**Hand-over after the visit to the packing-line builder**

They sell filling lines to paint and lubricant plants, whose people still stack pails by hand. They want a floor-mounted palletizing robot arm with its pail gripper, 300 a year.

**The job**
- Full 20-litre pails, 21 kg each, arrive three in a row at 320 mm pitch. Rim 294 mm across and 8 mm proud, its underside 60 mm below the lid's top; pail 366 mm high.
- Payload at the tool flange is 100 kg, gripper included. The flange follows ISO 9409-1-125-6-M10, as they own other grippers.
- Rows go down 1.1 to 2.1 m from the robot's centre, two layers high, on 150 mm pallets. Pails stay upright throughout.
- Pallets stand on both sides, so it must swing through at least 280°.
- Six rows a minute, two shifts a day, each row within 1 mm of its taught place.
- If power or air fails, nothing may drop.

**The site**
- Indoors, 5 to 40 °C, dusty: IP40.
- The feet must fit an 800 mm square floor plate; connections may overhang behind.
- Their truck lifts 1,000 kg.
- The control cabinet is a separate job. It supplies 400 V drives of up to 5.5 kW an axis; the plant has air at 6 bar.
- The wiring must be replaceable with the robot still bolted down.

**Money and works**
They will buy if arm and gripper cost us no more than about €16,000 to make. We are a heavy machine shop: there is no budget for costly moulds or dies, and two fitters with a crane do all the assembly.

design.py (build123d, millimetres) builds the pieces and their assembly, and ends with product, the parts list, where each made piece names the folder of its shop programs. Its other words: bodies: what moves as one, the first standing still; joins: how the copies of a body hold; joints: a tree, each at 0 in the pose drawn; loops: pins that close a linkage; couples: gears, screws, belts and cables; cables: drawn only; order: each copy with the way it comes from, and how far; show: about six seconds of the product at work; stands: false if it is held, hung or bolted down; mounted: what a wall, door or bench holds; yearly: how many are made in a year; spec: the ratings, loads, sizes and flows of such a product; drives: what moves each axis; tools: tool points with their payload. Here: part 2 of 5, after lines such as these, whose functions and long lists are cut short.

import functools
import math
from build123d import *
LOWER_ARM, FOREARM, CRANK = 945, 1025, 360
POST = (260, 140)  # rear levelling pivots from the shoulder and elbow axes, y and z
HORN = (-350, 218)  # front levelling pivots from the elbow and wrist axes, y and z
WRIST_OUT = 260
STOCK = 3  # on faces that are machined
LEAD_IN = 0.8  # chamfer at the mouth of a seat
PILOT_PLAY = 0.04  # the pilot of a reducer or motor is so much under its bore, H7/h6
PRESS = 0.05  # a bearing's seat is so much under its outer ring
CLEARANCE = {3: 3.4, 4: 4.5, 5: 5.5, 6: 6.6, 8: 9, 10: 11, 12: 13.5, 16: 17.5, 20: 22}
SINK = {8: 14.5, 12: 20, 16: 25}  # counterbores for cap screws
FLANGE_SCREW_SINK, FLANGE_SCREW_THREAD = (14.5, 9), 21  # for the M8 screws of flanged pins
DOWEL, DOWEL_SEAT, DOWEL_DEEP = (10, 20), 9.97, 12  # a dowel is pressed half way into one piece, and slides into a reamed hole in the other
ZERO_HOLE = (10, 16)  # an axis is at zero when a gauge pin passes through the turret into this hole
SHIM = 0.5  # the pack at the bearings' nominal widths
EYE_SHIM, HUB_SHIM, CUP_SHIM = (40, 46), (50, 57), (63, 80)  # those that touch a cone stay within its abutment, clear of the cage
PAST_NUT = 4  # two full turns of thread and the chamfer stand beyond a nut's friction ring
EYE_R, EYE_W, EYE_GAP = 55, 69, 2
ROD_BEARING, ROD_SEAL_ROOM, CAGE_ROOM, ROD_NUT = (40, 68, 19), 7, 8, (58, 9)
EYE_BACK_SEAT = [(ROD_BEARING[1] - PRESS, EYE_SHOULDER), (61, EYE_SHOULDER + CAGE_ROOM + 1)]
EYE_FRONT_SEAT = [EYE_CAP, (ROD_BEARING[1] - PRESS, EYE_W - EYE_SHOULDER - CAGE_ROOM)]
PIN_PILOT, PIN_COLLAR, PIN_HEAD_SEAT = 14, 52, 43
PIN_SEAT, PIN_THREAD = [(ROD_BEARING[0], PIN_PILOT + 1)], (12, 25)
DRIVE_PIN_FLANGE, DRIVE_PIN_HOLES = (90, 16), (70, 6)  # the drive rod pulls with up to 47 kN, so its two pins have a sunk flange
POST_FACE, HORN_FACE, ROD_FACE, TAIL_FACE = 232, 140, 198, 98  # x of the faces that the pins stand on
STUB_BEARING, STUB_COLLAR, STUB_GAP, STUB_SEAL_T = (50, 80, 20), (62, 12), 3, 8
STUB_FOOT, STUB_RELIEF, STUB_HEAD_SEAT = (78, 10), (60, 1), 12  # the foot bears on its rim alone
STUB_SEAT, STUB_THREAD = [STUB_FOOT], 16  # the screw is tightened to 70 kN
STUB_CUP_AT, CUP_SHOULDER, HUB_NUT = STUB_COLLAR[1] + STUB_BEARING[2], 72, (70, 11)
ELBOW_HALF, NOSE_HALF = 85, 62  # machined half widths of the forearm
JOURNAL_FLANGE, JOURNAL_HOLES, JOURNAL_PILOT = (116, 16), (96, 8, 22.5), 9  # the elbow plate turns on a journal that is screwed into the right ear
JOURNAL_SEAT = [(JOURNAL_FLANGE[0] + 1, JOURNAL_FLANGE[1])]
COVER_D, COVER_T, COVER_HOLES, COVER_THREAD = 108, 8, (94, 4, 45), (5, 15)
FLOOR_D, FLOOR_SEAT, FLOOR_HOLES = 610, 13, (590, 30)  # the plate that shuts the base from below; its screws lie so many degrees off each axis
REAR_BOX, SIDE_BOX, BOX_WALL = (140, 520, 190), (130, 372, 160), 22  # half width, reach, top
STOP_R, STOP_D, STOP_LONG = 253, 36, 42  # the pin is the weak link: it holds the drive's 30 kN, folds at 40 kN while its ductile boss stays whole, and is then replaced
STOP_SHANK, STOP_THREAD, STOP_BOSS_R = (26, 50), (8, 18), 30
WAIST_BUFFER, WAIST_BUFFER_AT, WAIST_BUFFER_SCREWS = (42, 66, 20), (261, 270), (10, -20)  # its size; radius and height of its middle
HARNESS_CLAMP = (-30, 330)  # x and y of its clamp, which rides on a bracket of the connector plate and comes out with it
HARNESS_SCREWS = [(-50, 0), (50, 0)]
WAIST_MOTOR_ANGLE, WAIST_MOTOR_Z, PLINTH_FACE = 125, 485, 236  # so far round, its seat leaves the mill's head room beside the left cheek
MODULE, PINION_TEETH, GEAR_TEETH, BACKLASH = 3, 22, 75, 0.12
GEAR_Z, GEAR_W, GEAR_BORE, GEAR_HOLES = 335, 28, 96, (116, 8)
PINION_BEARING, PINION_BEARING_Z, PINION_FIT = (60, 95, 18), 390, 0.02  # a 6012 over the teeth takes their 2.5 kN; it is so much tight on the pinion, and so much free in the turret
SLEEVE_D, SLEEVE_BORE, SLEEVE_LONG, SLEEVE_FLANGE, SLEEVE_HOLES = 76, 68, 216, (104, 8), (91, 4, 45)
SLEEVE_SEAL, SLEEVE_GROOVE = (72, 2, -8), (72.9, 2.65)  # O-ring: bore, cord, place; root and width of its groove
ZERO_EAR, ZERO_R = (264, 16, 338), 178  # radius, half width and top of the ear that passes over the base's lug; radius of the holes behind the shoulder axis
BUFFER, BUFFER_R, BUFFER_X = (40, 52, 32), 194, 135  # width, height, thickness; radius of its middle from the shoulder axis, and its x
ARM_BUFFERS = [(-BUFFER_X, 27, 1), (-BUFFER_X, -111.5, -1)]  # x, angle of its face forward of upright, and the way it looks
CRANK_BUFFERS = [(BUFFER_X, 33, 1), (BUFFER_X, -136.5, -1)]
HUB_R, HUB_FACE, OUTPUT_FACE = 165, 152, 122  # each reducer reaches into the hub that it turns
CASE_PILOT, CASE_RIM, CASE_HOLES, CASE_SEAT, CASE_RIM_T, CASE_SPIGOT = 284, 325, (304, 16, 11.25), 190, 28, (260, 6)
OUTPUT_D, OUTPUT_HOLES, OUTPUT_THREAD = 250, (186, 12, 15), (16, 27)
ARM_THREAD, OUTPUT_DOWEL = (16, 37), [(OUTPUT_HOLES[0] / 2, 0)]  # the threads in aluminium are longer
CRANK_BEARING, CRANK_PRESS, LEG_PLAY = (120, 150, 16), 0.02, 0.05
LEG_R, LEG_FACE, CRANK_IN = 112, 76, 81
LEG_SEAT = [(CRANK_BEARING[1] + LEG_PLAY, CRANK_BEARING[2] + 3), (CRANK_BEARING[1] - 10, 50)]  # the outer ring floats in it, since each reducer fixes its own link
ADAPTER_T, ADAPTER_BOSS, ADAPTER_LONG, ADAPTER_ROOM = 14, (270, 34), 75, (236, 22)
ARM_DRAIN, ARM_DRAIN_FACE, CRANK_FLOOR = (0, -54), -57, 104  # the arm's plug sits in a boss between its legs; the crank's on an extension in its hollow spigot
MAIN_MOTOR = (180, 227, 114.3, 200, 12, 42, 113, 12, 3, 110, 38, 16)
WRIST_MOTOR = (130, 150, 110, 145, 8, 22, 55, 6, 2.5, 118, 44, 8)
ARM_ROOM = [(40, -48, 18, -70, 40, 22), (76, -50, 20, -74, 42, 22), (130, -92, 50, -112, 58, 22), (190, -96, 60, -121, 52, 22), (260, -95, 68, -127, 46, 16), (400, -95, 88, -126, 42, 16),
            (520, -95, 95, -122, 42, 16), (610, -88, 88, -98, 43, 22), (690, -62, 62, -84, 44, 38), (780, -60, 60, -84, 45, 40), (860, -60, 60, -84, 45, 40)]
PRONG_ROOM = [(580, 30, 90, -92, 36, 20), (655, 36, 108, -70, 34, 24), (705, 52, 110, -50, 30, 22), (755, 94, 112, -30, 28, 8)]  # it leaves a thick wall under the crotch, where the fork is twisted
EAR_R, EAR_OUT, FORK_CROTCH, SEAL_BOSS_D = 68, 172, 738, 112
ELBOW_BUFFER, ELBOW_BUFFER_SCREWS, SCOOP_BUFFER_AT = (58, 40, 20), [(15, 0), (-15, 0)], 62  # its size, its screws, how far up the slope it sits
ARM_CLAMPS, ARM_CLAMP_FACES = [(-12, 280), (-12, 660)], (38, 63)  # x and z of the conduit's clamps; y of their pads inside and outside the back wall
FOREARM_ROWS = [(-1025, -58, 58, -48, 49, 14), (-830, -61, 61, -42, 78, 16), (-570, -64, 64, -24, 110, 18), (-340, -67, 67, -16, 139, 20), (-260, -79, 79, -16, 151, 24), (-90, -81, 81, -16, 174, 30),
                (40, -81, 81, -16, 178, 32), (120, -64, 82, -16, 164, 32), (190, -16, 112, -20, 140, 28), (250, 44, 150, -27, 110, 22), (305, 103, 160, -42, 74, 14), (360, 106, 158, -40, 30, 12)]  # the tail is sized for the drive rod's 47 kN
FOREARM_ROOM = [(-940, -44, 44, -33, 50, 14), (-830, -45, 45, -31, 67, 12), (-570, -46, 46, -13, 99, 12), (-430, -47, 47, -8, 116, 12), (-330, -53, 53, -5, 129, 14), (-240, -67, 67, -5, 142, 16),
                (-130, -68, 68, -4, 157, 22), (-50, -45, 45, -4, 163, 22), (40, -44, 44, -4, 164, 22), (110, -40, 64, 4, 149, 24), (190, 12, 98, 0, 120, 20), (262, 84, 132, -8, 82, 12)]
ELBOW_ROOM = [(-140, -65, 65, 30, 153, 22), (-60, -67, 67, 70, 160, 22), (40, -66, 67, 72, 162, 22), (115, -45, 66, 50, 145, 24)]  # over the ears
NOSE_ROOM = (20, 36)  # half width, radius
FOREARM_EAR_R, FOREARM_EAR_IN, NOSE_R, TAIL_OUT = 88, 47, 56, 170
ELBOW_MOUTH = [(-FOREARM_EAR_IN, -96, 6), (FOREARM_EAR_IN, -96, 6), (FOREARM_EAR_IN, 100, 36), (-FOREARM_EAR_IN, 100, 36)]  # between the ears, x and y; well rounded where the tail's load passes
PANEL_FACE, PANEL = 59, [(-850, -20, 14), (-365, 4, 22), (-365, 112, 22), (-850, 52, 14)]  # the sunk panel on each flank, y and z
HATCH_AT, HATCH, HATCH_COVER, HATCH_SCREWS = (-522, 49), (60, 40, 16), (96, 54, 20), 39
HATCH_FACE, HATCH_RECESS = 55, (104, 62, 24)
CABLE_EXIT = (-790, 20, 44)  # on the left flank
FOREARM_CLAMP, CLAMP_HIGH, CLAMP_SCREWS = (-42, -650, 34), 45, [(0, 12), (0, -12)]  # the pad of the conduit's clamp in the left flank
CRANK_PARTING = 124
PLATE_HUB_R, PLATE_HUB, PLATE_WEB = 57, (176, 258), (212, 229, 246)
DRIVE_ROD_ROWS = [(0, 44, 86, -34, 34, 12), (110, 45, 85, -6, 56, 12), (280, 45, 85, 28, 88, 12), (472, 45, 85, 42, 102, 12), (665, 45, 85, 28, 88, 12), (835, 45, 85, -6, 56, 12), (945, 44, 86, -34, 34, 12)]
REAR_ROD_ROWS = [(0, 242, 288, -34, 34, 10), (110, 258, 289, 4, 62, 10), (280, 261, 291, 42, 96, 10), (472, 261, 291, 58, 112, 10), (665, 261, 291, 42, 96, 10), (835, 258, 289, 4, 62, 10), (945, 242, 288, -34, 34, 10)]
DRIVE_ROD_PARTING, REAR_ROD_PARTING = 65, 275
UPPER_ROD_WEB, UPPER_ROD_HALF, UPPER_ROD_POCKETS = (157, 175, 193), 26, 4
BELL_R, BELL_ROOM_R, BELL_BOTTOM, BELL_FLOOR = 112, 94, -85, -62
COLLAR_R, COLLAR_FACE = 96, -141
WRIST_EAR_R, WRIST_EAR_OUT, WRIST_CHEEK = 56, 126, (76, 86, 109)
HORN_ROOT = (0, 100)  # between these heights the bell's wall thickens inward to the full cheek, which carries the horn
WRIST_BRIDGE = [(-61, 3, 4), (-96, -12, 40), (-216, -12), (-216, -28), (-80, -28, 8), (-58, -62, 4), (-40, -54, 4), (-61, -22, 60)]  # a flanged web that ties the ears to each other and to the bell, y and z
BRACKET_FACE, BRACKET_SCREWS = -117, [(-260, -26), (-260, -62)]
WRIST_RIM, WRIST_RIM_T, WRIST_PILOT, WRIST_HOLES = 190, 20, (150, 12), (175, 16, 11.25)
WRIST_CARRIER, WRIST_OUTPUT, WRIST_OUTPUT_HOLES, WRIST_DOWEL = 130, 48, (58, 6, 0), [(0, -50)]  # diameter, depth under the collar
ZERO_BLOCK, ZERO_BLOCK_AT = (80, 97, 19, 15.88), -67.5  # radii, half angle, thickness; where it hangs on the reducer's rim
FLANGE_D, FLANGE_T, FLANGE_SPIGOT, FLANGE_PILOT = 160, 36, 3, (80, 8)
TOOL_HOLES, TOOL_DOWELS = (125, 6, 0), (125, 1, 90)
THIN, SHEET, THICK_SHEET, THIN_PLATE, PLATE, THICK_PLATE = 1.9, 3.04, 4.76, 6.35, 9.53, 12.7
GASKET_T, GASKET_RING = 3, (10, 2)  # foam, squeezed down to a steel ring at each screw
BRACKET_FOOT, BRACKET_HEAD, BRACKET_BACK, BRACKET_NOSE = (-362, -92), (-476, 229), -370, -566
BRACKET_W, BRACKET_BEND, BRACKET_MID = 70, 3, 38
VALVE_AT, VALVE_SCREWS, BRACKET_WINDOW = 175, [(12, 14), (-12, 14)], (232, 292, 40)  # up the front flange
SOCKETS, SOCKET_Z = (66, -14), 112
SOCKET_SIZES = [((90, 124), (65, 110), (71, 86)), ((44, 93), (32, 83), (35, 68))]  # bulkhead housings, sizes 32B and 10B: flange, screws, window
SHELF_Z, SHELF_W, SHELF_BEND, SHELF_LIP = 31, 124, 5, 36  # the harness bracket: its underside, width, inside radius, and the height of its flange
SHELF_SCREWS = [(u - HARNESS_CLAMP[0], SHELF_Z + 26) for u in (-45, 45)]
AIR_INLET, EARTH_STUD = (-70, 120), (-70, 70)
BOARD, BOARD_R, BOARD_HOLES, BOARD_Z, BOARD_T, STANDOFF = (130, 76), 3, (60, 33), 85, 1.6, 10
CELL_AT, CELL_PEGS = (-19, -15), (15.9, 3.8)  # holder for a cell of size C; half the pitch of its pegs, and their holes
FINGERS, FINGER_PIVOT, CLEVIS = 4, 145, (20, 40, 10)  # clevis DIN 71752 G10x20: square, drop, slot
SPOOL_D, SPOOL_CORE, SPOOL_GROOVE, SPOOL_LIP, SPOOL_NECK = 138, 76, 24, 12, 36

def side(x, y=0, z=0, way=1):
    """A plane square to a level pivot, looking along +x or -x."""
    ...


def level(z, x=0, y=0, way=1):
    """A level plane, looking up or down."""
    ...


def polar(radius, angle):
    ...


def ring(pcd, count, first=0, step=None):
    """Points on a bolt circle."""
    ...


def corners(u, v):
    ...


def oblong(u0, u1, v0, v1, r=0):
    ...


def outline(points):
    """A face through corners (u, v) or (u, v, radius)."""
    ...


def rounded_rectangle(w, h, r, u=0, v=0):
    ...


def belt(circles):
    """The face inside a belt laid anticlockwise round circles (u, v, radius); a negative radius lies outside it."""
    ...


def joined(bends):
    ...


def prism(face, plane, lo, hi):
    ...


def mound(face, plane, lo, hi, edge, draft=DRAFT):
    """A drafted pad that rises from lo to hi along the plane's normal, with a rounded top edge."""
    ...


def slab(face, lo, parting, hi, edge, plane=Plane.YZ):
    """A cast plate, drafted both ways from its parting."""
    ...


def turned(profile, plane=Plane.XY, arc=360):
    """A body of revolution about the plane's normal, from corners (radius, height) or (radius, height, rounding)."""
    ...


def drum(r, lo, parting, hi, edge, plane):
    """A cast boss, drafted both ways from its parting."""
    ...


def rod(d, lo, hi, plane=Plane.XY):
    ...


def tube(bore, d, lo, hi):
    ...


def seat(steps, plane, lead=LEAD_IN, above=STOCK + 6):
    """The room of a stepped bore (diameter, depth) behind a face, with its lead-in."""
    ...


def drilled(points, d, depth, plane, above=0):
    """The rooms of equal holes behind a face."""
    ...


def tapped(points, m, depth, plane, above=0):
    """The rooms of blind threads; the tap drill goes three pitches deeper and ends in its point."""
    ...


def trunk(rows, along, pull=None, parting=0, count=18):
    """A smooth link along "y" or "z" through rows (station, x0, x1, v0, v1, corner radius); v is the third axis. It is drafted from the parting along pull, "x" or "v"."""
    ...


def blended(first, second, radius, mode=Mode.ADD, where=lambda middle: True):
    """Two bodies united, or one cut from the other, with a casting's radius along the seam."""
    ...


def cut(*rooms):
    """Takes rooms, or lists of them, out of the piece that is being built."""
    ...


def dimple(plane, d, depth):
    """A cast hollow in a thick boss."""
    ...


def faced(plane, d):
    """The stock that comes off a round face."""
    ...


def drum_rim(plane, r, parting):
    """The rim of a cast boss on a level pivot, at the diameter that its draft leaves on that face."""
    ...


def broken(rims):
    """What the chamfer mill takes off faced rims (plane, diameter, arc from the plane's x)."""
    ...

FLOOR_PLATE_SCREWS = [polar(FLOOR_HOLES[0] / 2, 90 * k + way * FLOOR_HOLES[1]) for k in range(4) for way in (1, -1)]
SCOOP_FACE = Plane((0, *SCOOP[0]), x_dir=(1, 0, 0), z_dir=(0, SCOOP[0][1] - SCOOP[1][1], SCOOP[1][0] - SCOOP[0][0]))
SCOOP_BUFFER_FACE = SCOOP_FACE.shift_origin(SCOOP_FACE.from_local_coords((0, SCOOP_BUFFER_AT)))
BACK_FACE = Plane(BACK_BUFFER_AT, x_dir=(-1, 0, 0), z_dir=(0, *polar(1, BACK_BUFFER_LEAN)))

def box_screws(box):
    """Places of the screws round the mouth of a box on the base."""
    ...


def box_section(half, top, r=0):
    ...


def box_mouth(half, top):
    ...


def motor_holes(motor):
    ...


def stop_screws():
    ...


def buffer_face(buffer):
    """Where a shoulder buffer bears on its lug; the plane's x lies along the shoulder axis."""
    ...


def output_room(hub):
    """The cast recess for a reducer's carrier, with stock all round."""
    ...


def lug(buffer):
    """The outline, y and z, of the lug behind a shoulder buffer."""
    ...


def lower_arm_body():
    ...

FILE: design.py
@functools.cache
def lower_arm_room():
    with BuildPart() as room:
        add(trunk(ARM_ROOM, "z", count=32))
        add(prism(outline(oblong(-56, 56, 108, 260, 44)), SCOOP_FACE, -16, 2))  # the mouth in the slope
        add([trunk([(z, *sorted((way * x0, way * x1)), *rest) for z, x0, x1, *rest in PRONG_ROOM], "z", count=8) for way in (1, -1)])
        cut([mound(rounded_rectangle(52, 50, 8, x, z), Plane.XZ, -52, -ARM_CLAMP_FACES[0], 0, 10) for x, z in ARM_CLAMPS])
    return room.part


def ear_seat(half, out):
    """The bore of an ear whose outer face lies at out, on a forearm of that half width."""
    return [(STUB_BEARING[1], out - half + 1)]


def flange_rooms(face, steps, holes):
    """The recess for the flange of a pin, and the threads under it."""
    return [seat(steps, face), *tapped(ring(*holes), 8, FLANGE_SCREW_THREAD, face.offset(-steps[0][1]))]


def clamp_face(x, z, y):
    """A face on the back wall of the lower arm, looking out of it."""
    return Plane((x, y, z), x_dir=(-1, 0, 0), z_dir=(0, 1, 0))


ARM_ZERO, CRANK_ZERO = side(1 - HUB_FACE, ZERO_R, way=-1), side(HUB_FACE - 6, ZERO_R)
ARM_OUTLET = side(ARM_DRAIN_FACE, *ARM_DRAIN)


def make_lower_arm():
    hub, leg, right = side(-HUB_FACE, way=-1), side(LEG_FACE), side(EAR_OUT, 0, LOWER_ARM)
    with BuildPart() as arm:
        add(lower_arm_body())
        cut(lower_arm_room(), faced(hub, 2 * HUB_R + 2), seat([(OUTPUT_D, HUB_FACE - OUTPUT_FACE)], hub), tapped(ring(*OUTPUT_HOLES), *ARM_THREAD, side(-OUTPUT_FACE, way=-1)))
        cut(drilled(OUTPUT_DOWEL, DOWEL[0], DOWEL_DEEP, side(-OUTPUT_FACE, way=-1)), drilled([(0, 0)], *ZERO_HOLE, ARM_ZERO))
        cut(faced(leg, 2 * LEG_R + 2), seat(LEG_SEAT, leg), rod(8, -30, 0, ARM_OUTLET))
        for way in (1, -1):
            ear = side(way * EAR_OUT, 0, LOWER_ARM, way)
            cut(faced(ear, 2 * EAR_R), seat(ear_seat(ELBOW_HALF, EAR_OUT), ear))
        cut(tapped(ring(*COVER_HOLES), *COVER_THREAD, side(-EAR_OUT, 0, LOWER_ARM, -1)), *flange_rooms(right, JOURNAL_SEAT, JOURNAL_HOLES), seat([(STUB_BEARING[1], 2)], right.offset(-JOURNAL_FLANGE[1])))
        cut(*(tapped([(0, 0)], 8, 16, buffer_face(buffer)) for buffer in ARM_BUFFERS), drilled(ELBOW_BUFFER_SCREWS, 6, 26, SCOOP_BUFFER_FACE), tapped(ELBOW_BUFFER_SCREWS, 6, 17, BACK_FACE))
        cut(*(drilled(CLAMP_SCREWS, CLEARANCE[5], ARM_CLAMP_FACES[1] - ARM_CLAMP_FACES[0], clamp_face(*at, ARM_CLAMP_FACES[1])) for at in ARM_CLAMPS))
    return arm.part


@functools.cache
def crank_body():
    spigot = CRANK_BEARING[0] / 2 + STOCK
    hub = drum(HUB_R, CRANK_IN, CRANK_PARTING, HUB_FACE + STOCK, 4, side(0))
    with BuildPart() as crank:
        add(blended(slab(belt([(CRANK, 0, EYE_R - 10), (0, 0, 125)]), TAIL_FACE + 8, CRANK_PARTING, HUB_FACE - 6, 8), [hub, drum(EYE_R, TAIL_FACE - STOCK, CRANK_PARTING, HUB_FACE + STOCK, 3, side(0, CRANK))], 4))
        add([slab(lug(buffer), 105, CRANK_PARTING, HUB_FACE - 1, 3) for buffer in CRANK_BUFFERS])
        add(turned([(0, 55), (spigot + 4, 55), (spigot + 6, CRANK_IN + 1), (0, CRANK_IN + 1)], side(0)))
        cut(output_room(side(HUB_FACE)), turned([(110, CRANK_IN - 1), (151, CRANK_IN - 1), (148, 104, 8), (114, 104, 8)], side(0)), turned([(0, 54), (47, 54), (43, CRANK_FLOOR, 12), (0, CRANK_FLOOR)], side(0)))
    return crank.part


CRANK_SPIGOT = (LEG_FACE - CRANK_BEARING[2] - 2, LEG_FACE - 2)  # x of its end and of its shoulder


def make_crank():
    hub, boss = side(HUB_FACE), side(TAIL_FACE, CRANK, way=-1)
    with BuildPart() as crank:
        add(crank_body())
        cut(faced(hub, 2 * HUB_R + 2), seat([(OUTPUT_D, HUB_FACE - OUTPUT_FACE)], hub), tapped(ring(*OUTPUT_HOLES), *OUTPUT_THREAD, side(OUTPUT_FACE)))
        r, (end, shoulder) = (CRANK_BEARING[0] + CRANK_PRESS) / 2, CRANK_SPIGOT
        cut(turned([(0, 50), (80, 50), (80, shoulder), (r, shoulder), (r, end + LEAD_IN), (r - LEAD_IN, end), (0, end)], side(0)))
        cut(faced(boss, 2 * EYE_R + 2), *flange_rooms(boss, [DRIVE_PIN_FLANGE], DRIVE_PIN_HOLES), *(tapped([(0, 0)], 8, 16, buffer_face(buffer)) for buffer in CRANK_BUFFERS))
        cut(drilled(OUTPUT_DOWEL, DOWEL[0], DOWEL_DEEP, side(OUTPUT_FACE)), drilled([(0, 0)], *ZERO_HOLE, CRANK_ZERO, 6), rod(8, CRANK_FLOOR, OUTPUT_FACE, side(0)))
    return crank.part


@functools.cache
def forearm_body():
    nose = drum(NOSE_R, -NOSE_HALF - STOCK, 0, NOSE_HALF + STOCK, 3, side(0, -FOREARM))
    tail = drum(EYE_R, TAIL_FACE - STOCK, TAIL_OUT - 6, TAIL_OUT, 3, side(0, CRANK))
    with BuildPart() as arm:
        add(blended(blended(trunk(FOREARM_ROWS, "y", "x", None, 36), nose, 3), tail, 8))
        add(drum(FOREARM_EAR_R, -ELBOW_HALF - STOCK, 0, ELBOW_HALF + STOCK, 3, side(0)))
        cut([mound(outline(PANEL), Plane.YZ, way * (PANEL_FACE + 12), way * PANEL_FACE, 3, 20) for way in (1, -1)])
        cut([mound(rounded_rectangle(*HATCH_RECESS, *HATCH_AT), Plane.YZ, way * (PANEL_FACE + 1), way * HATCH_FACE, 1.5, 20) for way in (1, -1)])
    return arm.part


@functools.cache
def forearm_room():
    (y, z), (long, high, r) = HATCH_AT, HATCH
    with BuildPart() as room:
        add([trunk(FOREARM_ROOM, "y", count=36), trunk(ELBOW_ROOM, "y", count=8)])
        add(prism(belt([(-FOREARM, 0, NOSE_ROOM[1]), (100 - FOREARM, 8, NOSE_ROOM[1])]), Plane.YZ, -NOSE_ROOM[0], NOSE_ROOM[0]))
        add(prism(outline(ELBOW_MOUTH), Plane.XY, -100, 24))
        add(prism(outline(oblong(y - long / 2, y + long / 2, z - high / 2, z + high / 2, r)), Plane.YZ, -PANEL_FACE - 1, PANEL_FACE + 1))
        cut(mound(rounded_rectangle(50, 52, 8, *FOREARM_CLAMP[1:]), Plane.YZ, FOREARM_CLAMP[0] - 10, FOREARM_CLAMP[0], 0, 10))
    return room.part


FOREARM_CLAMP_FACE = Plane((-PANEL_FACE, *FOREARM_CLAMP[1:]), x_dir=(0, 0, 1), z_dir=(-1, 0, 0))
FOREARM_RIMS = [drum_rim(side(way * half, y, way=way), r, 0) for half, y, r in ((ELBOW_HALF, 0, FOREARM_EAR_R), (NOSE_HALF, -FOREARM, NOSE_R)) for way in (1, -1)]


def make_forearm():
    boss = side(TAIL_FACE, CRANK, way=-1)
    with BuildPart() as arm:
        add(forearm_body())
        cut(forearm_room(), faced(boss, 2 * EYE_R + 2), *flange_rooms(boss, [DRIVE_PIN_FLANGE], DRIVE_PIN_HOLES), rod(CABLE_EXIT[2], -PANEL_FACE - 1, 0, side(0, *CABLE_EXIT[:2])))
        for way in (1, -1):
            ear, nose = side(way * ELBOW_HALF, way=way), side(way * NOSE_HALF, -FOREARM, way=way)
            cut(faced(ear, 2 * FOREARM_EAR_R + 2), seat(STUB_SEAT, ear), rod(STUB_THREAD, FOREARM_EAR_IN - ELBOW_HALF - 1, 0, ear))
            cut(faced(nose, 2 * NOSE_R + 2), seat(STUB_SEAT, nose), rod(STUB_THREAD, -NOSE_HALF, 0, nose))
            cut(drilled([(HATCH_SCREWS, 0), (-HATCH_SCREWS, 0)], 5, 12, side(way * HATCH_FACE, *HATCH_AT, way)))
        cut(drilled(CLAMP_SCREWS, CLEARANCE[5], PANEL_FACE + FOREARM_CLAMP[0], FOREARM_CLAMP_FACE), broken(FOREARM_RIMS))
    return arm.part


def eye_faces(x, y, z, way=1):
    """The back and the front of an eye whose pin stands on the face at x."""
    return side(x + way * EYE_GAP, y, z, -way), side(x + way * (EYE_GAP + EYE_W), y, z, way)


def eye_rooms(x, y, z, way=1):
    """What is machined out of a bearing eye."""
    back, front = eye_faces(x, y, z, way)
    return [faced(back, 2 * EYE_R + 2), faced(front, 2 * EYE_R + 2), seat(EYE_BACK_SEAT, back), seat(EYE_FRONT_SEAT, front)]


def pin_rooms(boss, d=2 * EYE_R + 2):
    """What is machined out of a boss that carries a rod pin."""
    return [faced(boss, d), seat(PIN_SEAT, boss), *tapped([(0, 0)], *PIN_THREAD, boss.offset(-PIN_SEAT[0][1]))]


HUB_BACK_SEAT = [(STUB_BEARING[1] - PRESS, STUB_SEAL_T + STUB_BEARING[2]), (CUP_SHOULDER, 48)]
HUB_FRONT_SEAT = [(STUB_BEARING[1] - PRESS, HUB_NUT[1] + PAST_NUT + 3 + STUB_BEARING[2])]
PLATE_RIMS = [drum_rim(face, r, PLATE_WEB[1]) for r, faces in ((PLATE_HUB_R, (side(PLATE_HUB[0], way=-1), side(PLATE_HUB[1]))), (EYE_R, eye_faces(ROD_FACE, *HORN))) for face in faces]
PLATE_RIMS += [(Plane((POST_FACE, *POST), x_dir=(0, *polar(1, -95)), z_dir=(1, 0, 0)), 2 * EYE_R, 240)]  # the pin's boss, where it stands free of the web


@functools.cache
def elbow_plate_body():
    lo, mid, hi = PLATE_WEB
    web = slab(belt([(0, 0, 44), (*POST, 40), (55, 430, -305), (*HORN, 42)]), lo, mid, hi, 6)
    bosses = [drum(PLATE_HUB_R, PLATE_HUB[0] - STOCK, mid, PLATE_HUB[1] + STOCK, 3, side(0)), drum(EYE_R, ROD_FACE + EYE_GAP - STOCK, mid, ROD_FACE + EYE_GAP + EYE_W + STOCK, 3, side(0, *HORN)),
              drum(EYE_R, 174, mid, hi + 8, 3, side(0, *POST))]
    pockets = [[(-292, 176, 8), (-190, 112, 8), (-170, 180, 8), (-278, 218, 8)], [(-176, 104, 8), (-70, 38, 8), (-8, 74, 12), (-8, 112, 8), (-156, 174, 8)], [(8, 74, 12), (70, 18, 8), (196, 86, 8), (180, 122, 8), (8, 108, 8)]]
    with BuildPart() as plate:
        add(blended(web, bosses, 5))
        cut(turned([(0, POST_FACE + STOCK), (EYE_R + 11, POST_FACE + STOCK), (EYE_R + 20, hi + 10), (0, hi + 10)], side(0, *POST)))  # room for the rear rod's eye
        cut([mound(outline(p), Plane.YZ, face + way, face - way * 10, 4, 6) for p in pockets for face, way in ((hi, 1), (lo, -1))])
    return plate.part


def make_elbow_plate():
    back, front, boss = side(PLATE_HUB[0], way=-1), side(PLATE_HUB[1]), side(POST_FACE, *POST)
    with BuildPart() as plate:
        add(elbow_plate_body())
        cut(faced(back, 2 * PLATE_HUB_R + 2), faced(front, 2 * PLATE_HUB_R + 2), seat(HUB_BACK_SEAT, back), seat(HUB_FRONT_SEAT, front), tapped(ring(*COVER_HOLES), *COVER_THREAD, front))
        cut(*eye_rooms(ROD_FACE, *HORN), *pin_rooms(boss, 2 * EYE_R + 18), broken(PLATE_RIMS))
    return plate.part


def rod_body(rows, parting, x0):
    eyes = [drum(EYE_R, x0 - STOCK, parting, x0 + EYE_W + STOCK, 3, side(0, 0, z)) for z in (0, LOWER_ARM)]
    return blended(trunk(rows, "z", "x", parting, 20), eyes, 6)


def rod_rims(x, way, parting):
    return [drum_rim(face, EYE_R, parting) for z in (0, LOWER_ARM) for face in eye_faces(x, 0, z, way)]


@functools.cache
def drive_rod_body():
    return rod_body(DRIVE_ROD_ROWS, DRIVE_ROD_PARTING, TAIL_FACE - EYE_GAP - EYE_W)


def make_drive_rod():
    with BuildPart() as link:
        add(drive_rod_body())
        cut(*eye_rooms(TAIL_FACE, 0, 0, -1), *eye_rooms(TAIL_FACE, 0, LOWER_ARM, -1), broken(rod_rims(TAIL_FACE, -1, DRIVE_ROD_PARTING)))
    return link.part


@functools.cache
def rear_rod_body():
    return rod_body(REAR_ROD_ROWS, REAR_ROD_PARTING, POST_FACE + EYE_GAP)


def make_rear_rod():
    with BuildPart() as link:
        add(rear_rod_body())
        cut(*eye_rooms(POST_FACE, 0, 0), *eye_rooms(POST_FACE, 0, LOWER_ARM), broken(rod_rims(POST_FACE, 1, REAR_ROD_PARTING)))
    return link.part


@functools.cache
def upper_rod_body():
    lo, mid, hi = UPPER_ROD_WEB
    h, x0, span = UPPER_ROD_HALF, HORN_FACE + EYE_GAP, (FOREARM - 130) / UPPER_ROD_POCKETS
    edge = [(0, 40, 8), (-130, h, 300), (130 - FOREARM, h, 300), (-FOREARM, 40, 8)]
    eyes = [drum(EYE_R, x0 - STOCK, mid, x0 + EYE_W + STOCK, 3, side(0, -FOREARM)), drum(EYE_R, x0, mid, ROD_FACE + STOCK, 3, side(0))]
    with BuildPart() as link:
        add(blended(slab(outline(edge + [(u, -v, r) for u, v, r in edge[::-1]]), lo, mid, hi, 4), eyes, 4))
        for k in range(UPPER_ROD_POCKETS):
            pocket = outline(oblong(-65 - (k + 1) * span + 7, -65 - k * span - 7, 8 - h, h - 8, 10))
            cut([mound(pocket, Plane.YZ, hi + 1, mid + 6, 4, 6), mound(pocket, Plane.YZ, lo - 1, mid - 6, 4, 6)])
    return link.part


UPPER_ROD_RIMS = [drum_rim(face, EYE_R, UPPER_ROD_WEB[1]) for face in (*eye_faces(HORN_FACE, -FOREARM, 0), side(ROD_FACE))]


def make_upper_rod():
    with BuildPart() as link:
        add(upper_rod_body())
        cut(*eye_rooms(HORN_FACE, -FOREARM, 0), *pin_rooms(side(ROD_FACE)), broken(UPPER_ROD_RIMS))
    return link.part


WRIST_AXIS = level(0, 0, -WRIST_OUT)
WRIST_GREASE = {way: side(way * COLLAR_R, -WRIST_OUT, -108, way) for way in (1, -1)}  # inlet and vent
WRIST_RIMS = [(level(COLLAR_FACE, 0, -WRIST_OUT, -1), 2 * COLLAR_R, 360), (side(HORN_FACE, *HORN), 2 * (EYE_R - 1), 360),
              *(drum_rim(side(way * WRIST_EAR_OUT, way=way), WRIST_EAR_R, way * WRIST_CHEEK[1]) for way in (1, -1))]

@functools.cache
def wrist_casting():
    y, ear_in, (lo, mid, hi) = -WRIST_OUT, NOSE_HALF + STUB_GAP, WRIST_CHEEK
    bell = turned([(0, COLLAR_FACE - STOCK), (COLLAR_R, COLLAR_FACE - STOCK), (COLLAR_R, BELL_BOTTOM, 4), (BELL_R, BELL_BOTTOM, 7), (BELL_R, 200), (0, 200)], WRIST_AXIS)
    slope = prism(outline([(-130, 0), (36, 18, 125), (74, 120, 200), (92, 230), (-130, 230)]), Plane.XZ, 100, 400)
    cheek = outline([(10, 40, 10), (-165, 84, 280), (y + 8, 196, 80), (HORN[0] + 8, HORN[1] + 30, 10), (HORN[0] - 14, HORN[1] - 18, 10), (y - 50, 130, 90), (y - 10, BELL_BOTTOM + 2, 10), (-100, BELL_BOTTOM + 2, 80), (10, -42, 10)])
    beam = outline([(10, 40, 10), (-90, -10, 80), (y + 20, -10, 10), (y + 20, BELL_BOTTOM + 2, 10), (-100, BELL_BOTTOM + 2, 80), (10, -42, 10)])
    window = prism(outline([(y + 34, 82, 5), (y + 34, -12, 12), (-78, 0, 5), (-165, 38, 200)]), Plane.YZ, 60, 130)
    root = prism(outline([(BELL_ROOM_R + 2, HORN_ROOT[0]), (lo, HORN_ROOT[1]), (lo, 200), (BELL_ROOM_R + 2, 200)]), Plane.XZ, 100, 400)
    with BuildPart() as cup:
        add(blended(bell, slope, 6, Mode.SUBTRACT, lambda p: p.Z < 199))
        cut(prism(outline([(-335, 240), (-262, 180, 60), (y + 30, 84, 60), (y + 40, -6, 20), (-100, -6), (-100, 240)]), Plane.YZ, -130, 130))
    with BuildPart() as wrist:
        add(blended(blended(slab(cheek, lo, mid, hi, 7), window, 4, Mode.SUBTRACT), drum(WRIST_EAR_R, ear_in, mid, WRIST_EAR_OUT + STOCK, 3, side(0)), 5))
        add(blended(slab(beam, -hi, -mid, -lo, 7), drum(WRIST_EAR_R, ear_in, mid, WRIST_EAR_OUT + STOCK, 3, side(0, way=-1)), 5))
        add([cup.part, turned([(0, lo - 3), (EYE_R - 6, lo - 3, 14), (EYE_R, lo + 30, 60), (EYE_R - 1, HORN_FACE + STOCK, 3), (0, HORN_FACE + STOCK)], side(0, *HORN))])
        add(prism(outline(WRIST_BRIDGE), Plane.YZ, -mid, mid))
        cut(dimple(side(lo - 3, *HORN, -1), 60, 14))
        add(mound(outline(oblong(y - 24, y + 24, -78, -10, 8)), Plane.YZ, -95, BRACKET_FACE - STOCK, 2))  # pad for the hose bracket
        for y0, y1 in ((y + 62, y + 108), (y + 115, y + 161)):
            cut([mound(outline(oblong(y0, y1, -68, -26, 10)), Plane.YZ, way * (hi + 1), way * (hi - 8), 3, 10) for way in (1, -1)])
        cut(turned([(0, COLLAR_FACE - 9), (WRIST_PILOT[0] / 2 - STOCK, COLLAR_FACE - 9), (WRIST_PILOT[0] / 2 - STOCK, COLLAR_FACE + 24, 6), (WRIST_MOTOR[2] / 2 - STOCK, COLLAR_FACE + 42, 6), (WRIST_MOTOR[2] / 2 - STOCK, BELL_FLOOR + STOCK),
                    (BELL_ROOM_R - 6, BELL_FLOOR + STOCK), (BELL_ROOM_R - 6, BELL_FLOOR - 2), (BELL_ROOM_R, BELL_FLOOR - 2), (BELL_ROOM_R, 150, 8), (70, 165), (0, 165)], WRIST_AXIS) - root)
    return wrist.part


def make_wrist_housing():
    under, floor = level(COLLAR_FACE, 0, -WRIST_OUT, -1), level(BELL_FLOOR, 0, -WRIST_OUT)
    with BuildPart() as wrist:
        add(wrist_casting())
        cut(faced(under, 2 * COLLAR_R + 2), seat([(WRIST_PILOT[0], WRIST_PILOT[1] + 2)], under), tapped(ring(*WRIST_HOLES), 8, 19, under))
        cut(faced(floor, 2 * BELL_ROOM_R - 6), rod(WRIST_MOTOR[2], -45, 0, floor), tapped(motor_holes(WRIST_MOTOR), 8, 18, floor))
        for way in (1, -1):
            ear = side(way * WRIST_EAR_OUT, way=way)
            cut(faced(ear, 2 * WRIST_EAR_R + 2), seat(ear_seat(NOSE_HALF, WRIST_EAR_OUT), ear), tapped(ring(*COVER_HOLES), *COVER_THREAD, ear), rod(8, -34, 2, WRIST_GREASE[way]))
        cut(*pin_rooms(side(HORN_FACE, *HORN)), faced(side(BRACKET_FACE, -WRIST_OUT, -44, -1), 100), broken(WRIST_RIMS))
        cut([room for y, z in BRACKET_SCREWS for room in tapped([(0, 0)], 8, 15, side(BRACKET_FACE, y, z, -1))])
    return wrist.part


ADAPTER_GREASE = [(0, -108), (0, 108)]  # inlet and vent
ADAPTER_RIM = (level(ADAPTER_T), CASE_RIM - 0.5, 360)


@functools.cache
def adapter_body():
    r, half = ADAPTER_BOSS[0] / 2, MAIN_MOTOR[0] / 2
    with BuildPart() as adapter:
        add(turned([(0, -STOCK), (CASE_RIM / 2 - 0.2, -STOCK), (CASE_RIM / 2, 4), (CASE_RIM / 2 - 0.3, ADAPTER_T + STOCK), (r + 1, ADAPTER_T + STOCK), (r, ADAPTER_BOSS[1], 8), (0, ADAPTER_BOSS[1])]))
        add(mound(outline(oblong(-half - 1, half + 1, -half - 1, half + 1, 14)), Plane.XY, ADAPTER_BOSS[1] - 1, ADAPTER_LONG + STOCK, 0))
        cut(turned([(0, -STOCK - 1), (ADAPTER_ROOM[0] / 2 + 1, -STOCK - 1), (ADAPTER_ROOM[0] / 2, ADAPTER_ROOM[1], 4), (72, ADAPTER_ROOM[1], 8), (70, 56, 8), (MAIN_MOTOR[2] / 2 - STOCK, 60), (MAIN_MOTOR[2] / 2 - STOCK - 0.6, 80), (0, 80)]))
    return adapter.part


def make_motor_adapter():
    under, top = level(0, way=-1), level(ADAPTER_LONG)
    with BuildPart() as adapter:
        add(adapter_body())
        cut(faced(under, CASE_RIM + 2), seat([(CASE_SPIGOT[0], CASE_SPIGOT[1] + 1)], under), faced(top, 270), seat([(MAIN_MOTOR[2], 18)], top))
        cut(turned([(ADAPTER_BOSS[0] / 2 + 2, ADAPTER_T), (CASE_RIM, ADAPTER_T), (CASE_RIM, 30), (ADAPTER_BOSS[0] / 2 + 2, 30)]), broken([ADAPTER_RIM]))
        cut(drilled(ring(*CASE_HOLES), CLEARANCE[12], 20, level(ADAPTER_T)), tapped(motor_holes(MAIN_MOTOR), 12, 24, top), drilled(ADAPTER_GREASE, 8, 14, level(ADAPTER_BOSS[1])))
    return adapter.part


# ---------------------------------------------------------------- turned and milled pieces
def hollow_shaft(outside, screw, head_seat):
    """A shaft from its outer corners (radius, z), drilled through for one sunk cap screw."""
    bore, head, start, end = CLEARANCE[screw] / 2, SINK[screw] / 2, outside[0][1], outside[-1][1]
    with BuildPart() as shaft:
        add(turned([(bore, start), *outside, (head, end), (head, head_seat), (bore, head_seat)]))
    return shaft.part


def flanged_shaft(outside, holes):
    """A solid shaft from its outer corners, with a ring of sunk M8 screws in the flange that ends at z = 0."""
    with BuildPart() as shaft:
        add(turned([(0, outside[0][1]), *outside, (0, outside[-1][1])]))
        cut(drilled(ring(*holes), CLEARANCE[8], -outside[0][1], Plane.XY), drilled(ring(*holes), *FLANGE_SCREW_SINK, Plane.XY))
    return shaft.part


def pilot_end(bore, start, end=0):
    """A pilot, 0.02 under its bore."""
    fit = bore / 2 - 0.01
    return [(fit - LEAD_IN, start), (fit, start + LEAD_IN), (fit, end)]


def journal(d, collar, shoulder, thread, end):
    """Collar, bearing seat, and the thread for the lock nut with its relief."""
    r = d / 2
    return [(collar / 2, 0), (collar / 2, shoulder - 1), (collar / 2 - 1, shoulder), (r, shoulder), (r, thread - RELIEF), (r - 1.2, thread - RELIEF), (r - 1.2, thread), (r, thread), (r, end - 1), (r - 1, end)]


RELIEF = 3.15
PIN_SHOULDER = EYE_GAP + ROD_SEAL_ROOM
PIN_NUT = PIN_SHOULDER + 2 * ROD_BEARING[2] + CAGE_ROOM
PIN_END = PIN_NUT + ROD_NUT[1] + PAST_NUT
HUB_BEARINGS = (PLATE_HUB[0] + HUB_BACK_SEAT[0][1] - EAR_OUT, PLATE_HUB[1] - HUB_FRONT_SEAT[0][1] - EAR_OUT)  # their shoulders, from the ear's face
JOURNAL_NUT_AT = HUB_BEARINGS[1] + STUB_BEARING[2]
PIN_JOURNAL = journal(ROD_BEARING[0], PIN_COLLAR, PIN_SHOULDER, PIN_NUT - 1, PIN_END)
PIN_OUTSIDE = pilot_end(ROD_BEARING[0], -PIN_PILOT) + PIN_JOURNAL
DRIVE_PIN_OUTSIDE = pilot_end(DRIVE_PIN_FLANGE[0], -DRIVE_PIN_FLANGE[1]) + PIN_JOURNAL
JOURNAL_OUTSIDE = [*pilot_end(STUB_BEARING[1], -JOURNAL_FLANGE[1] - JOURNAL_PILOT, -JOURNAL_FLANGE[1]), (JOURNAL_FLANGE[0] / 2, -JOURNAL_FLANGE[1]), (JOURNAL_FLANGE[0] / 2, 0),
                   *journal(STUB_BEARING[0], STUB_COLLAR[0], HUB_BEARINGS[0] - STUB_BEARING[2], JOURNAL_NUT_AT - 1, JOURNAL_NUT_AT + HUB_NUT[1] + PAST_NUT)]


def make_rod_pin():
    return hollow_shaft(PIN_OUTSIDE, PIN_THREAD[0], PIN_HEAD_SEAT)


def make_drive_pin():
    return flanged_shaft(DRIVE_PIN_OUTSIDE, DRIVE_PIN_HOLES)


def make_stub_shaft():
    (foot, deep), (relief, step), (collar, shoulder), r = STUB_FOOT, STUB_RELIEF, STUB_COLLAR, STUB_BEARING[0] / 2
    return hollow_shaft([(relief / 2, step - deep), (relief / 2, -deep), *pilot_end(foot, -deep), (collar / 2, 0), (collar / 2, shoulder - 1), (collar / 2 - 1, shoulder),
                         (r, shoulder), (r, STUB_CUP_AT - 1), (r - 1, STUB_CUP_AT)], STUB_THREAD, STUB_HEAD_SEAT)


def make_plate_journal():
    return flanged_shaft(JOURNAL_OUTSIDE, JOURNAL_HOLES)


COVER_SPIGOT, COVER_SINK = (STUB_BEARING[1] - 0.1, 2), (9.5, 5)

# Spacers: bore, diameter, length. Their diameters are the bearings' abutment sizes, and each leaves room for its pack of shims.
EYE_SPACER = (ROD_BEARING[0] + 0.2, EYE_SHIM[1], CAGE_ROOM - SHIM)
HUB_SPACER = (STUB_BEARING[0] + 0.2, HUB_SHIM[1], HUB_BEARINGS[1] - HUB_BEARINGS[0] - SHIM)
CUP_SPACER = (CUP_SHOULDER, STUB_BEARING[1] - 0.2, WRIST_EAR_OUT - COVER_SPIGOT[1] - NOSE_HALF - STUB_CUP_AT - SHIM)
LONG_CUP_SPACER = (*CUP_SPACER[:2], EAR_OUT - COVER_SPIGOT[1] - ELBOW_HALF - STUB_CUP_AT - SHIM)
RING_SEAT, CENTRING_RING = FLANGE_PILOT[0] - 0.1, (64, FLANGE_PILOT[0] - 0.02, PLATE + 6)  # pressed into the tool plate, it enters the flange's recess


def spacer(bore, d, long):
    r = d / 2
    with BuildPart() as bush:
        add(turned([(bore / 2, 0), (r - LEAD_IN, 0), (r, LEAD_IN), (r, long - LEAD_IN), (r - LEAD_IN, long), (bore / 2, long)]))
    return bush.part


def make_eye_spacer():
    return spacer(*EYE_SPACER)


def make_hub_spacer():
    return spacer(*HUB_SPACER)


def make_cup_spacer():
    """The right one of each pair is shimmed first, to bring the pin faces of the rods into line."""
    return spacer(*CUP_SPACER)


def make_long_cup_spacer():
    return spacer(*LONG_CUP_SPACER)


def make_centring_ring():
    return spacer(*CENTRING_RING)


def make_pivot_cover():
    r, (spigot, deep) = COVER_D / 2, COVER_SPIGOT
    with BuildPart() as cover:
        add(turned([(0, -deep), (spigot / 2 - 0.5, -deep), (spigot / 2, 0.5 - deep), (spigot / 2, 0), (r, 0), (r, COVER_T - 1), (r - 1, COVER_T), (0, COVER_T)]))
        cut(drilled(ring(*COVER_HOLES), CLEARANCE[5], 12, level(COVER_T)), drilled(ring(*COVER_HOLES), *COVER_SINK, level(COVER_T)))
    return cover.part


STOP_SEAT, STOP_PIN_FOOT = 24, 0.5 - STOP_SHANK[1]


def make_stop_pin():
    r = STOP_D / 2
    return hollow_shaft([*pilot_end(STOP_SHANK[0], STOP_PIN_FOOT), (r - 0.5, 0), (r, 0.5), (r, STOP_LONG - 1), (r - 1, STOP_LONG)], STOP_THREAD[0], STOP_SEAT)


def make_cable_sleeve():
    """Leads the harness through the waist and keeps the grease from it; it is ground, and hard where the lip seal runs."""
    r, bore, (flange, t) = (SLEEVE_D - PILOT_PLAY) / 2, SLEEVE_BORE / 2, SLEEVE_FLANGE
    with BuildPart() as sleeve:
        add(turned([(bore + 1, -SLEEVE_LONG), (r - 1, -SLEEVE_LONG), (r, 2 - SLEEVE_LONG), (r, 0), (flange / 2, 0), (flange / 2, t), (bore + 2, t), (bore, t - 2), (bore, 1 - SLEEVE_LONG)]))
        cut(drilled(ring(*SLEEVE_HOLES), CLEARANCE[5], t, level(t)), tube(SLEEVE_GROOVE[0], flange, *(SLEEVE_SEAL[2] + way * SLEEVE_GROOVE[1] / 2 for way in (-1, 1))))
    return sleeve.part


def gear_face(teeth):
    """Involute teeth, 20 degrees, the first on +x."""
    pitch, pressure = MODULE * teeth / 2, math.radians(20)
    base, root, tip = pitch * math.cos(pressure), pitch - 1.25 * MODULE, pitch + MODULE
    involute = lambda a: math.tan(a) - a
    half = lambda r: math.degrees((math.pi * MODULE / 2 - BACKLASH) / (2 * pitch) + involute(pressure) - involute(math.acos(min(base / r, 1))))
    start, edges = max(base, root), []
    radii = [start + (tip - start) * (k / 5) ** 1.5 for k in range(6)]
    for k in range(teeth):
        at = lambda r, angle: Vector(*polar(r, k * 360 / teeth + angle))
        for way in (-1, 1):
            edges.append(Edge.make_spline([at(r, way * half(r)) for r in radii]))
            if root < base:
                edges.append(Edge.make_line(at(root, way * half(base)), at(base, way * half(base))))
        edges.append(Edge.make_three_point_arc(at(tip, -half(tip)), at(tip, 0), at(tip, half(tip))))
        edges.append(Edge.make_three_point_arc(at(root, half(start)), at(root, 180 / teeth), at(root, 360 / teeth - half(start))))
    return Face(Wire(edges))


GEAR_SINK = (14.5, 9)


def make_centre_gear():
    with BuildPart() as gear:
        extrude(gear_face(GEAR_TEETH), amount=GEAR_W, dir=(0, 0, 1))
        cut(seat([(GEAR_BORE, GEAR_W + 1)], level(0, way=-1)), drilled(ring(*GEAR_HOLES), CLEARANCE[8], GEAR_W, level(GEAR_W)), drilled(ring(*GEAR_HOLES), *GEAR_SINK, level(GEAR_W)))
    return gear.part


PINION_Z, PINION_W, PINION_LONG, PINION_HUB, PINION_SINK = GEAR_Z - 2, GEAR_W + 4, 130, 58, (SINK[MAIN_MOTOR[11]], 18)
PINION_COLLAR, PINION_SHOULDER = (66, 4), PINION_BEARING_Z - PINION_Z  # the bearing stands on the collar; the hob runs out under it
PINION_SEAT = WAIST_MOTOR_Z - MAIN_MOTOR[6] - PINION_Z  # the end of the motor shaft bears here
KEY_FROM = 10  # from the end of a motor shaft
KEYWAY, CHIP_GROOVE = (MAIN_MOTOR[7], MAIN_MOTOR[5] / 2 + 3.3), (50.5, 8)  # DIN 6885: width, floor from the axis; the broach runs out in the groove


def make_waist_pinion():
    hub, collar, fit, top = PINION_HUB / 2, PINION_COLLAR[0] / 2, (PINION_BEARING[0] + PINION_FIT) / 2, PINION_SHOULDER + PINION_BEARING[2]
    with BuildPart() as pinion:
        extrude(gear_face(PINION_TEETH), amount=PINION_W, dir=(0, 0, 1))
        add(turned([(0, PINION_W), (hub, PINION_W), (hub, PINION_SHOULDER - PINION_COLLAR[1]), (collar, PINION_SHOULDER - PINION_COLLAR[1]), (collar, PINION_SHOULDER), (fit, PINION_SHOULDER),
                    (fit, top), (hub, top + 3), (hub, PINION_LONG - 1), (hub - 1, PINION_LONG), (0, PINION_LONG)]))
        cut(seat([(MAIN_MOTOR[5], PINION_LONG - PINION_SEAT)], level(PINION_LONG)), rod(CLEARANCE[MAIN_MOTOR[11]], 0, PINION_LONG), rod(PINION_SINK[0], 0, PINION_SINK[1]))
        cut(rod(CHIP_GROOVE[0], PINION_SEAT, PINION_SEAT + CHIP_GROOVE[1]), prism(outline(oblong(0, KEYWAY[1], -KEYWAY[0] / 2, KEYWAY[0] / 2)), Plane.XY, PINION_SEAT + 1, PINION_LONG))
    return pinion.part


FLANGE_SINK, FLANGE_SUMP, TOOL_THREAD = (17.5, FLANGE_PILOT[1] + 12), (26, 14), 20
FLANGE_OUTLET = Plane((*polar(FLANGE_D / 2, -30), FLANGE_T - 9), x_dir=(0, 0, 1), z_dir=(*polar(1, -30), 0))  # the wrist reducer drains through the sump under it, between two screws
FLANGE_MARK = Plane((0, -FLANGE_D / 2, FLANGE_T - 4), x_dir=(1, 0, 0), z_dir=(0, -1, 0)), 3, 4  # the hole that is brought under the zero block's notch: face, diameter, depth


def make_tool_flange():
    r, top, under = FLANGE_D / 2, level(FLANGE_T + FLANGE_SPIGOT), level(0, way=-1)
    with BuildPart() as flange:
        add(turned([(0, 0), (r - 1, 0), (r, 1), (r, FLANGE_T + FLANGE_SPIGOT - 1), (r - 1, FLANGE_T + FLANGE_SPIGOT), (0, FLANGE_T + FLANGE_SPIGOT)]))
        cut(seat([(WRIST_CARRIER, FLANGE_SPIGOT), (FLANGE_SUMP[0], FLANGE_SPIGOT + FLANGE_SUMP[1])], top), seat([FLANGE_PILOT], under), rod(7, -r, 0, FLANGE_OUTLET), rod(8, -12, 0, FLANGE_OUTLET))
        cut(drilled(ring(*WRIST_OUTPUT_HOLES), CLEARANCE[10], 45, under), drilled(ring(*WRIST_OUTPUT_HOLES), *FLANGE_SINK, under))
        cut(tapped(ring(*TOOL_HOLES), 10, TOOL_THREAD, under), drilled(ring(*TOOL_DOWELS), DOWEL[0], DOWEL_DEEP, level(DOWEL_DEEP)), drilled(WRIST_DOWEL, DOWEL[0], 45, top))
        cut(drilled([(0, 0)], *FLANGE_MARK[1:], FLANGE_MARK[0], 1))
    return flange.part


BUFFER_ROUND, BUFFER_SINK, SMALL_BUFFER_SINK = 8, (14, 24), (11, 15)  # the screws' heads lie about half way down, or beside what strikes


def buffer_block(size, points, screw, sink):
    w, h, t = size
    with BuildPart() as block:
        extrude(outline(oblong(-w / 2, w / 2, -h / 2, h / 2, BUFFER_ROUND)), amount=t)
        cut(drilled(points, CLEARANCE[screw], t, level(t)), drilled(points, *sink, level(t)))
    return block.part


def make_shoulder_buffer():
    return buffer_block(BUFFER, [(0, 0)], 8, BUFFER_SINK)


def make_elbow_buffer():
    return buffer_block(ELBOW_BUFFER, ELBOW_BUFFER_SCREWS, 6, SMALL_BUFFER_SINK)


def make_waist_buffer():
    return buffer_block(WAIST_BUFFER, stop_screws(), 6, SMALL_BUFFER_SINK)


SPOOL_TOP, SPOOL_SINK = CLEVIS[1] + THICK_PLATE - 8, (17.5, 30)


def make_spool():
    """The cylinder moves it; the noses of four fingers run in its groove, which is at z = 0."""
    r, half, lip, bore = SPOOL_D / 2, SPOOL_GROOVE / 2, SPOOL_GROOVE / 2 + SPOOL_LIP, CLEARANCE[10] / 2
    with BuildPart() as spool:
        add(turned([(SPOOL_SINK[0] / 2, -lip), (r - 1, -lip), (r, 1 - lip), (r, -half), (SPOOL_CORE / 2, -half), (SPOOL_CORE / 2, half), (r, half), (r, lip - 1), (r - 1, lip),
                    (SPOOL_NECK / 2, lip), (SPOOL_NECK / 2, SPOOL_TOP), (bore, SPOOL_TOP), (bore, SPOOL_SINK[1] - lip), (SPOOL_SINK[0] / 2, SPOOL_SINK[1] - lip)]))
    return spool.part


# ---------------------------------------------------------------- pieces cut from sheet, plate and profile
def flat(face, t, *holes):
    """A cut plate; each entry of holes is (places, diameter)."""
    with BuildPart() as plate:
        extrude(face, amount=t, dir=(0, 0, 1))
        cut(*(drilled(points, d, t, level(t)) for points, d in holes))
    return plate.part


LID_R, GASKET_HOLE = 4, GASKET_RING[0] - 0.4


def box_lid(box):
    return box_section(box[0], box[2], LID_R)


def box_gasket(box):
    half, _, top = box
    with BuildPart() as gasket:
        add(flat(box_lid(box), GASKET_T, (box_screws(box), GASKET_HOLE)))
        extrude(outline(box_mouth(half, top)), amount=GASKET_T, mode=Mode.SUBTRACT)
    return gasket.part


def make_connector_gasket():
    return box_gasket(REAR_BOX)


def make_battery_gasket():
    return box_gasket(SIDE_BOX)


def socket_holes(size):
    return corners(size[1][0] / 2, size[1][1] / 2)


SOCKET_SCREWS = [(u + du, SOCKET_Z + dv) for u, size in zip(SOCKETS, SOCKET_SIZES) for du, dv in socket_holes(size)]


def make_connector_plate():
    with BuildPart() as plate:
        add(flat(box_lid(REAR_BOX), THIN_PLATE, (box_screws(REAR_BOX), CLEARANCE[6]), (SOCKET_SCREWS, 4), ([AIR_INLET], 20.5), ([EARTH_STUD, *SHELF_SCREWS], 6)))
        cut([prism(rounded_rectangle(*size[2], 3, u, SOCKET_Z), Plane.XY, 0, THIN_PLATE) for u, size in zip(SOCKETS, SOCKET_SIZES)])
    return plate.part


BOARD_POSTS, STANDOFF_D = [(u, BOARD_Z + v) for u, v in corners(*BOARD_HOLES)], 4.2


def make_battery_cover():
    return flat(box_lid(SIDE_BOX), THIN, (box_screws(SIDE_BOX), CLEARANCE[6]), (BOARD_POSTS, STANDOFF_D))


def make_encoder_board():
    return flat(rounded_rectangle(*BOARD, BOARD_R), BOARD_T, (corners(*BOARD_HOLES), 3.2), ([(CELL_AT[0] + way * CELL_PEGS[0], CELL_AT[1]) for way in (1, -1)], CELL_PEGS[1]))


# The harness bracket lies on z = 0, with the back of its flange at y = 0.
SHELF_REACH = REAR_BOX[1] + GASKET_RING[1] - HARNESS_CLAMP[1]
SHELF_LONG, SHELF_FLANGE = SHELF_REACH + 14, Plane((0, 0, -SHELF_Z), x_dir=(-1, 0, 0), z_dir=(0, 1, 0))
HARNESS_THREADS, SHELF_HOLES = [(u, v - SHELF_REACH) for u, v in HARNESS_SCREWS], [(u + HARNESS_CLAMP[0], z) for u, z in SHELF_SCREWS]


def make_harness_bracket():
    t = THICK_SHEET
    with BuildPart() as bracket:
        add(prism(outline([(-SHELF_LONG, 0), (0, 0, SHELF_BEND + t), (0, SHELF_LIP), (-t, SHELF_LIP), (-t, t, SHELF_BEND), (-SHELF_LONG, t)]), Plane.YZ, -SHELF_W / 2, SHELF_W / 2))
        cut(drilled(SHELF_HOLES, CLEARANCE[6], t, SHELF_FLANGE), drilled(HARNESS_THREADS, 5, t, level(t)))
    return bracket.part


def make_floor_plate():
    return flat(Face(Wire.make_circle(FLOOR_D / 2)), SHEET, (FLOOR_PLATE_SCREWS, CLEARANCE[6]))


ZERO_BLOCK_SCREWS = [polar(WRIST_HOLES[0] / 2, way * WRIST_HOLES[2]) for way in (1, -1)]


def make_zero_block():
    """It hangs under two screws of the wrist reducer; the notch in its front shows the flange's zero."""
    inner, outer, half, t = ZERO_BLOCK
    arcs = [[Vector(*polar(r, a)) for a in angles] for r, angles in ((outer, (-half, -half / 2, -1.2)), (outer - 2, (0,)), (outer, (1.2, half / 2, half)), (inner, (half, 0, -half)))]
    return flat(joined(arcs), t, (ZERO_BLOCK_SCREWS, CLEARANCE[8]))


def make_hatch_cover():
    return flat(rounded_rectangle(*HATCH_COVER), THIN, ([(HATCH_SCREWS, 0), (-HATCH_SCREWS, 0)], CLEARANCE[5]))


# The bracket lies with its web on z = 0, x and y as the wrist's y and z, and its flanges toward -z.
BRACKET_OUTER = BRACKET_BEND + SHEET
BRACKET_UP = (Vector(BRACKET_HEAD) - Vector(BRACKET_FOOT)).normalized()
BRACKET_AHEAD = Vector(-BRACKET_UP.Y, BRACKET_UP.X)
BRACKET_FRONT_LONG = math.dist(BRACKET_HEAD, BRACKET_FOOT) - 36
BRACKET_TOP_LONG = BRACKET_BACK - BRACKET_HEAD[0] - 14
BRACKET_FRONT = Plane(Vector(BRACKET_FOOT), x_dir=(0, 0, -1), z_dir=BRACKET_AHEAD)  # x across the flange, y down it
BRACKET_TOP = Plane((0, BRACKET_HEAD[1], 0), x_dir=(1, 0, 0), z_dir=(0, 1, 0))  # x along the flange, y across it
VALVE_HOLES = [(BRACKET_MID + u, v - VALVE_AT) for u, v in VALVE_SCREWS]


def bracket_web():
    """Corners of the flat part of the web; the first two and the next two are where the bends begin."""
    foot, z = Vector(BRACKET_FOOT) - BRACKET_AHEAD * BRACKET_OUTER, BRACKET_HEAD[1] - BRACKET_OUTER
    knee = foot + BRACKET_UP * BRACKET_FRONT_LONG
    return [(foot.X, foot.Y), (knee.X, knee.Y), (BRACKET_BACK - BRACKET_TOP_LONG, z), (BRACKET_BACK, z), (-303, -6, 10), (-238, -6, 8), (-238, -84, 8)]
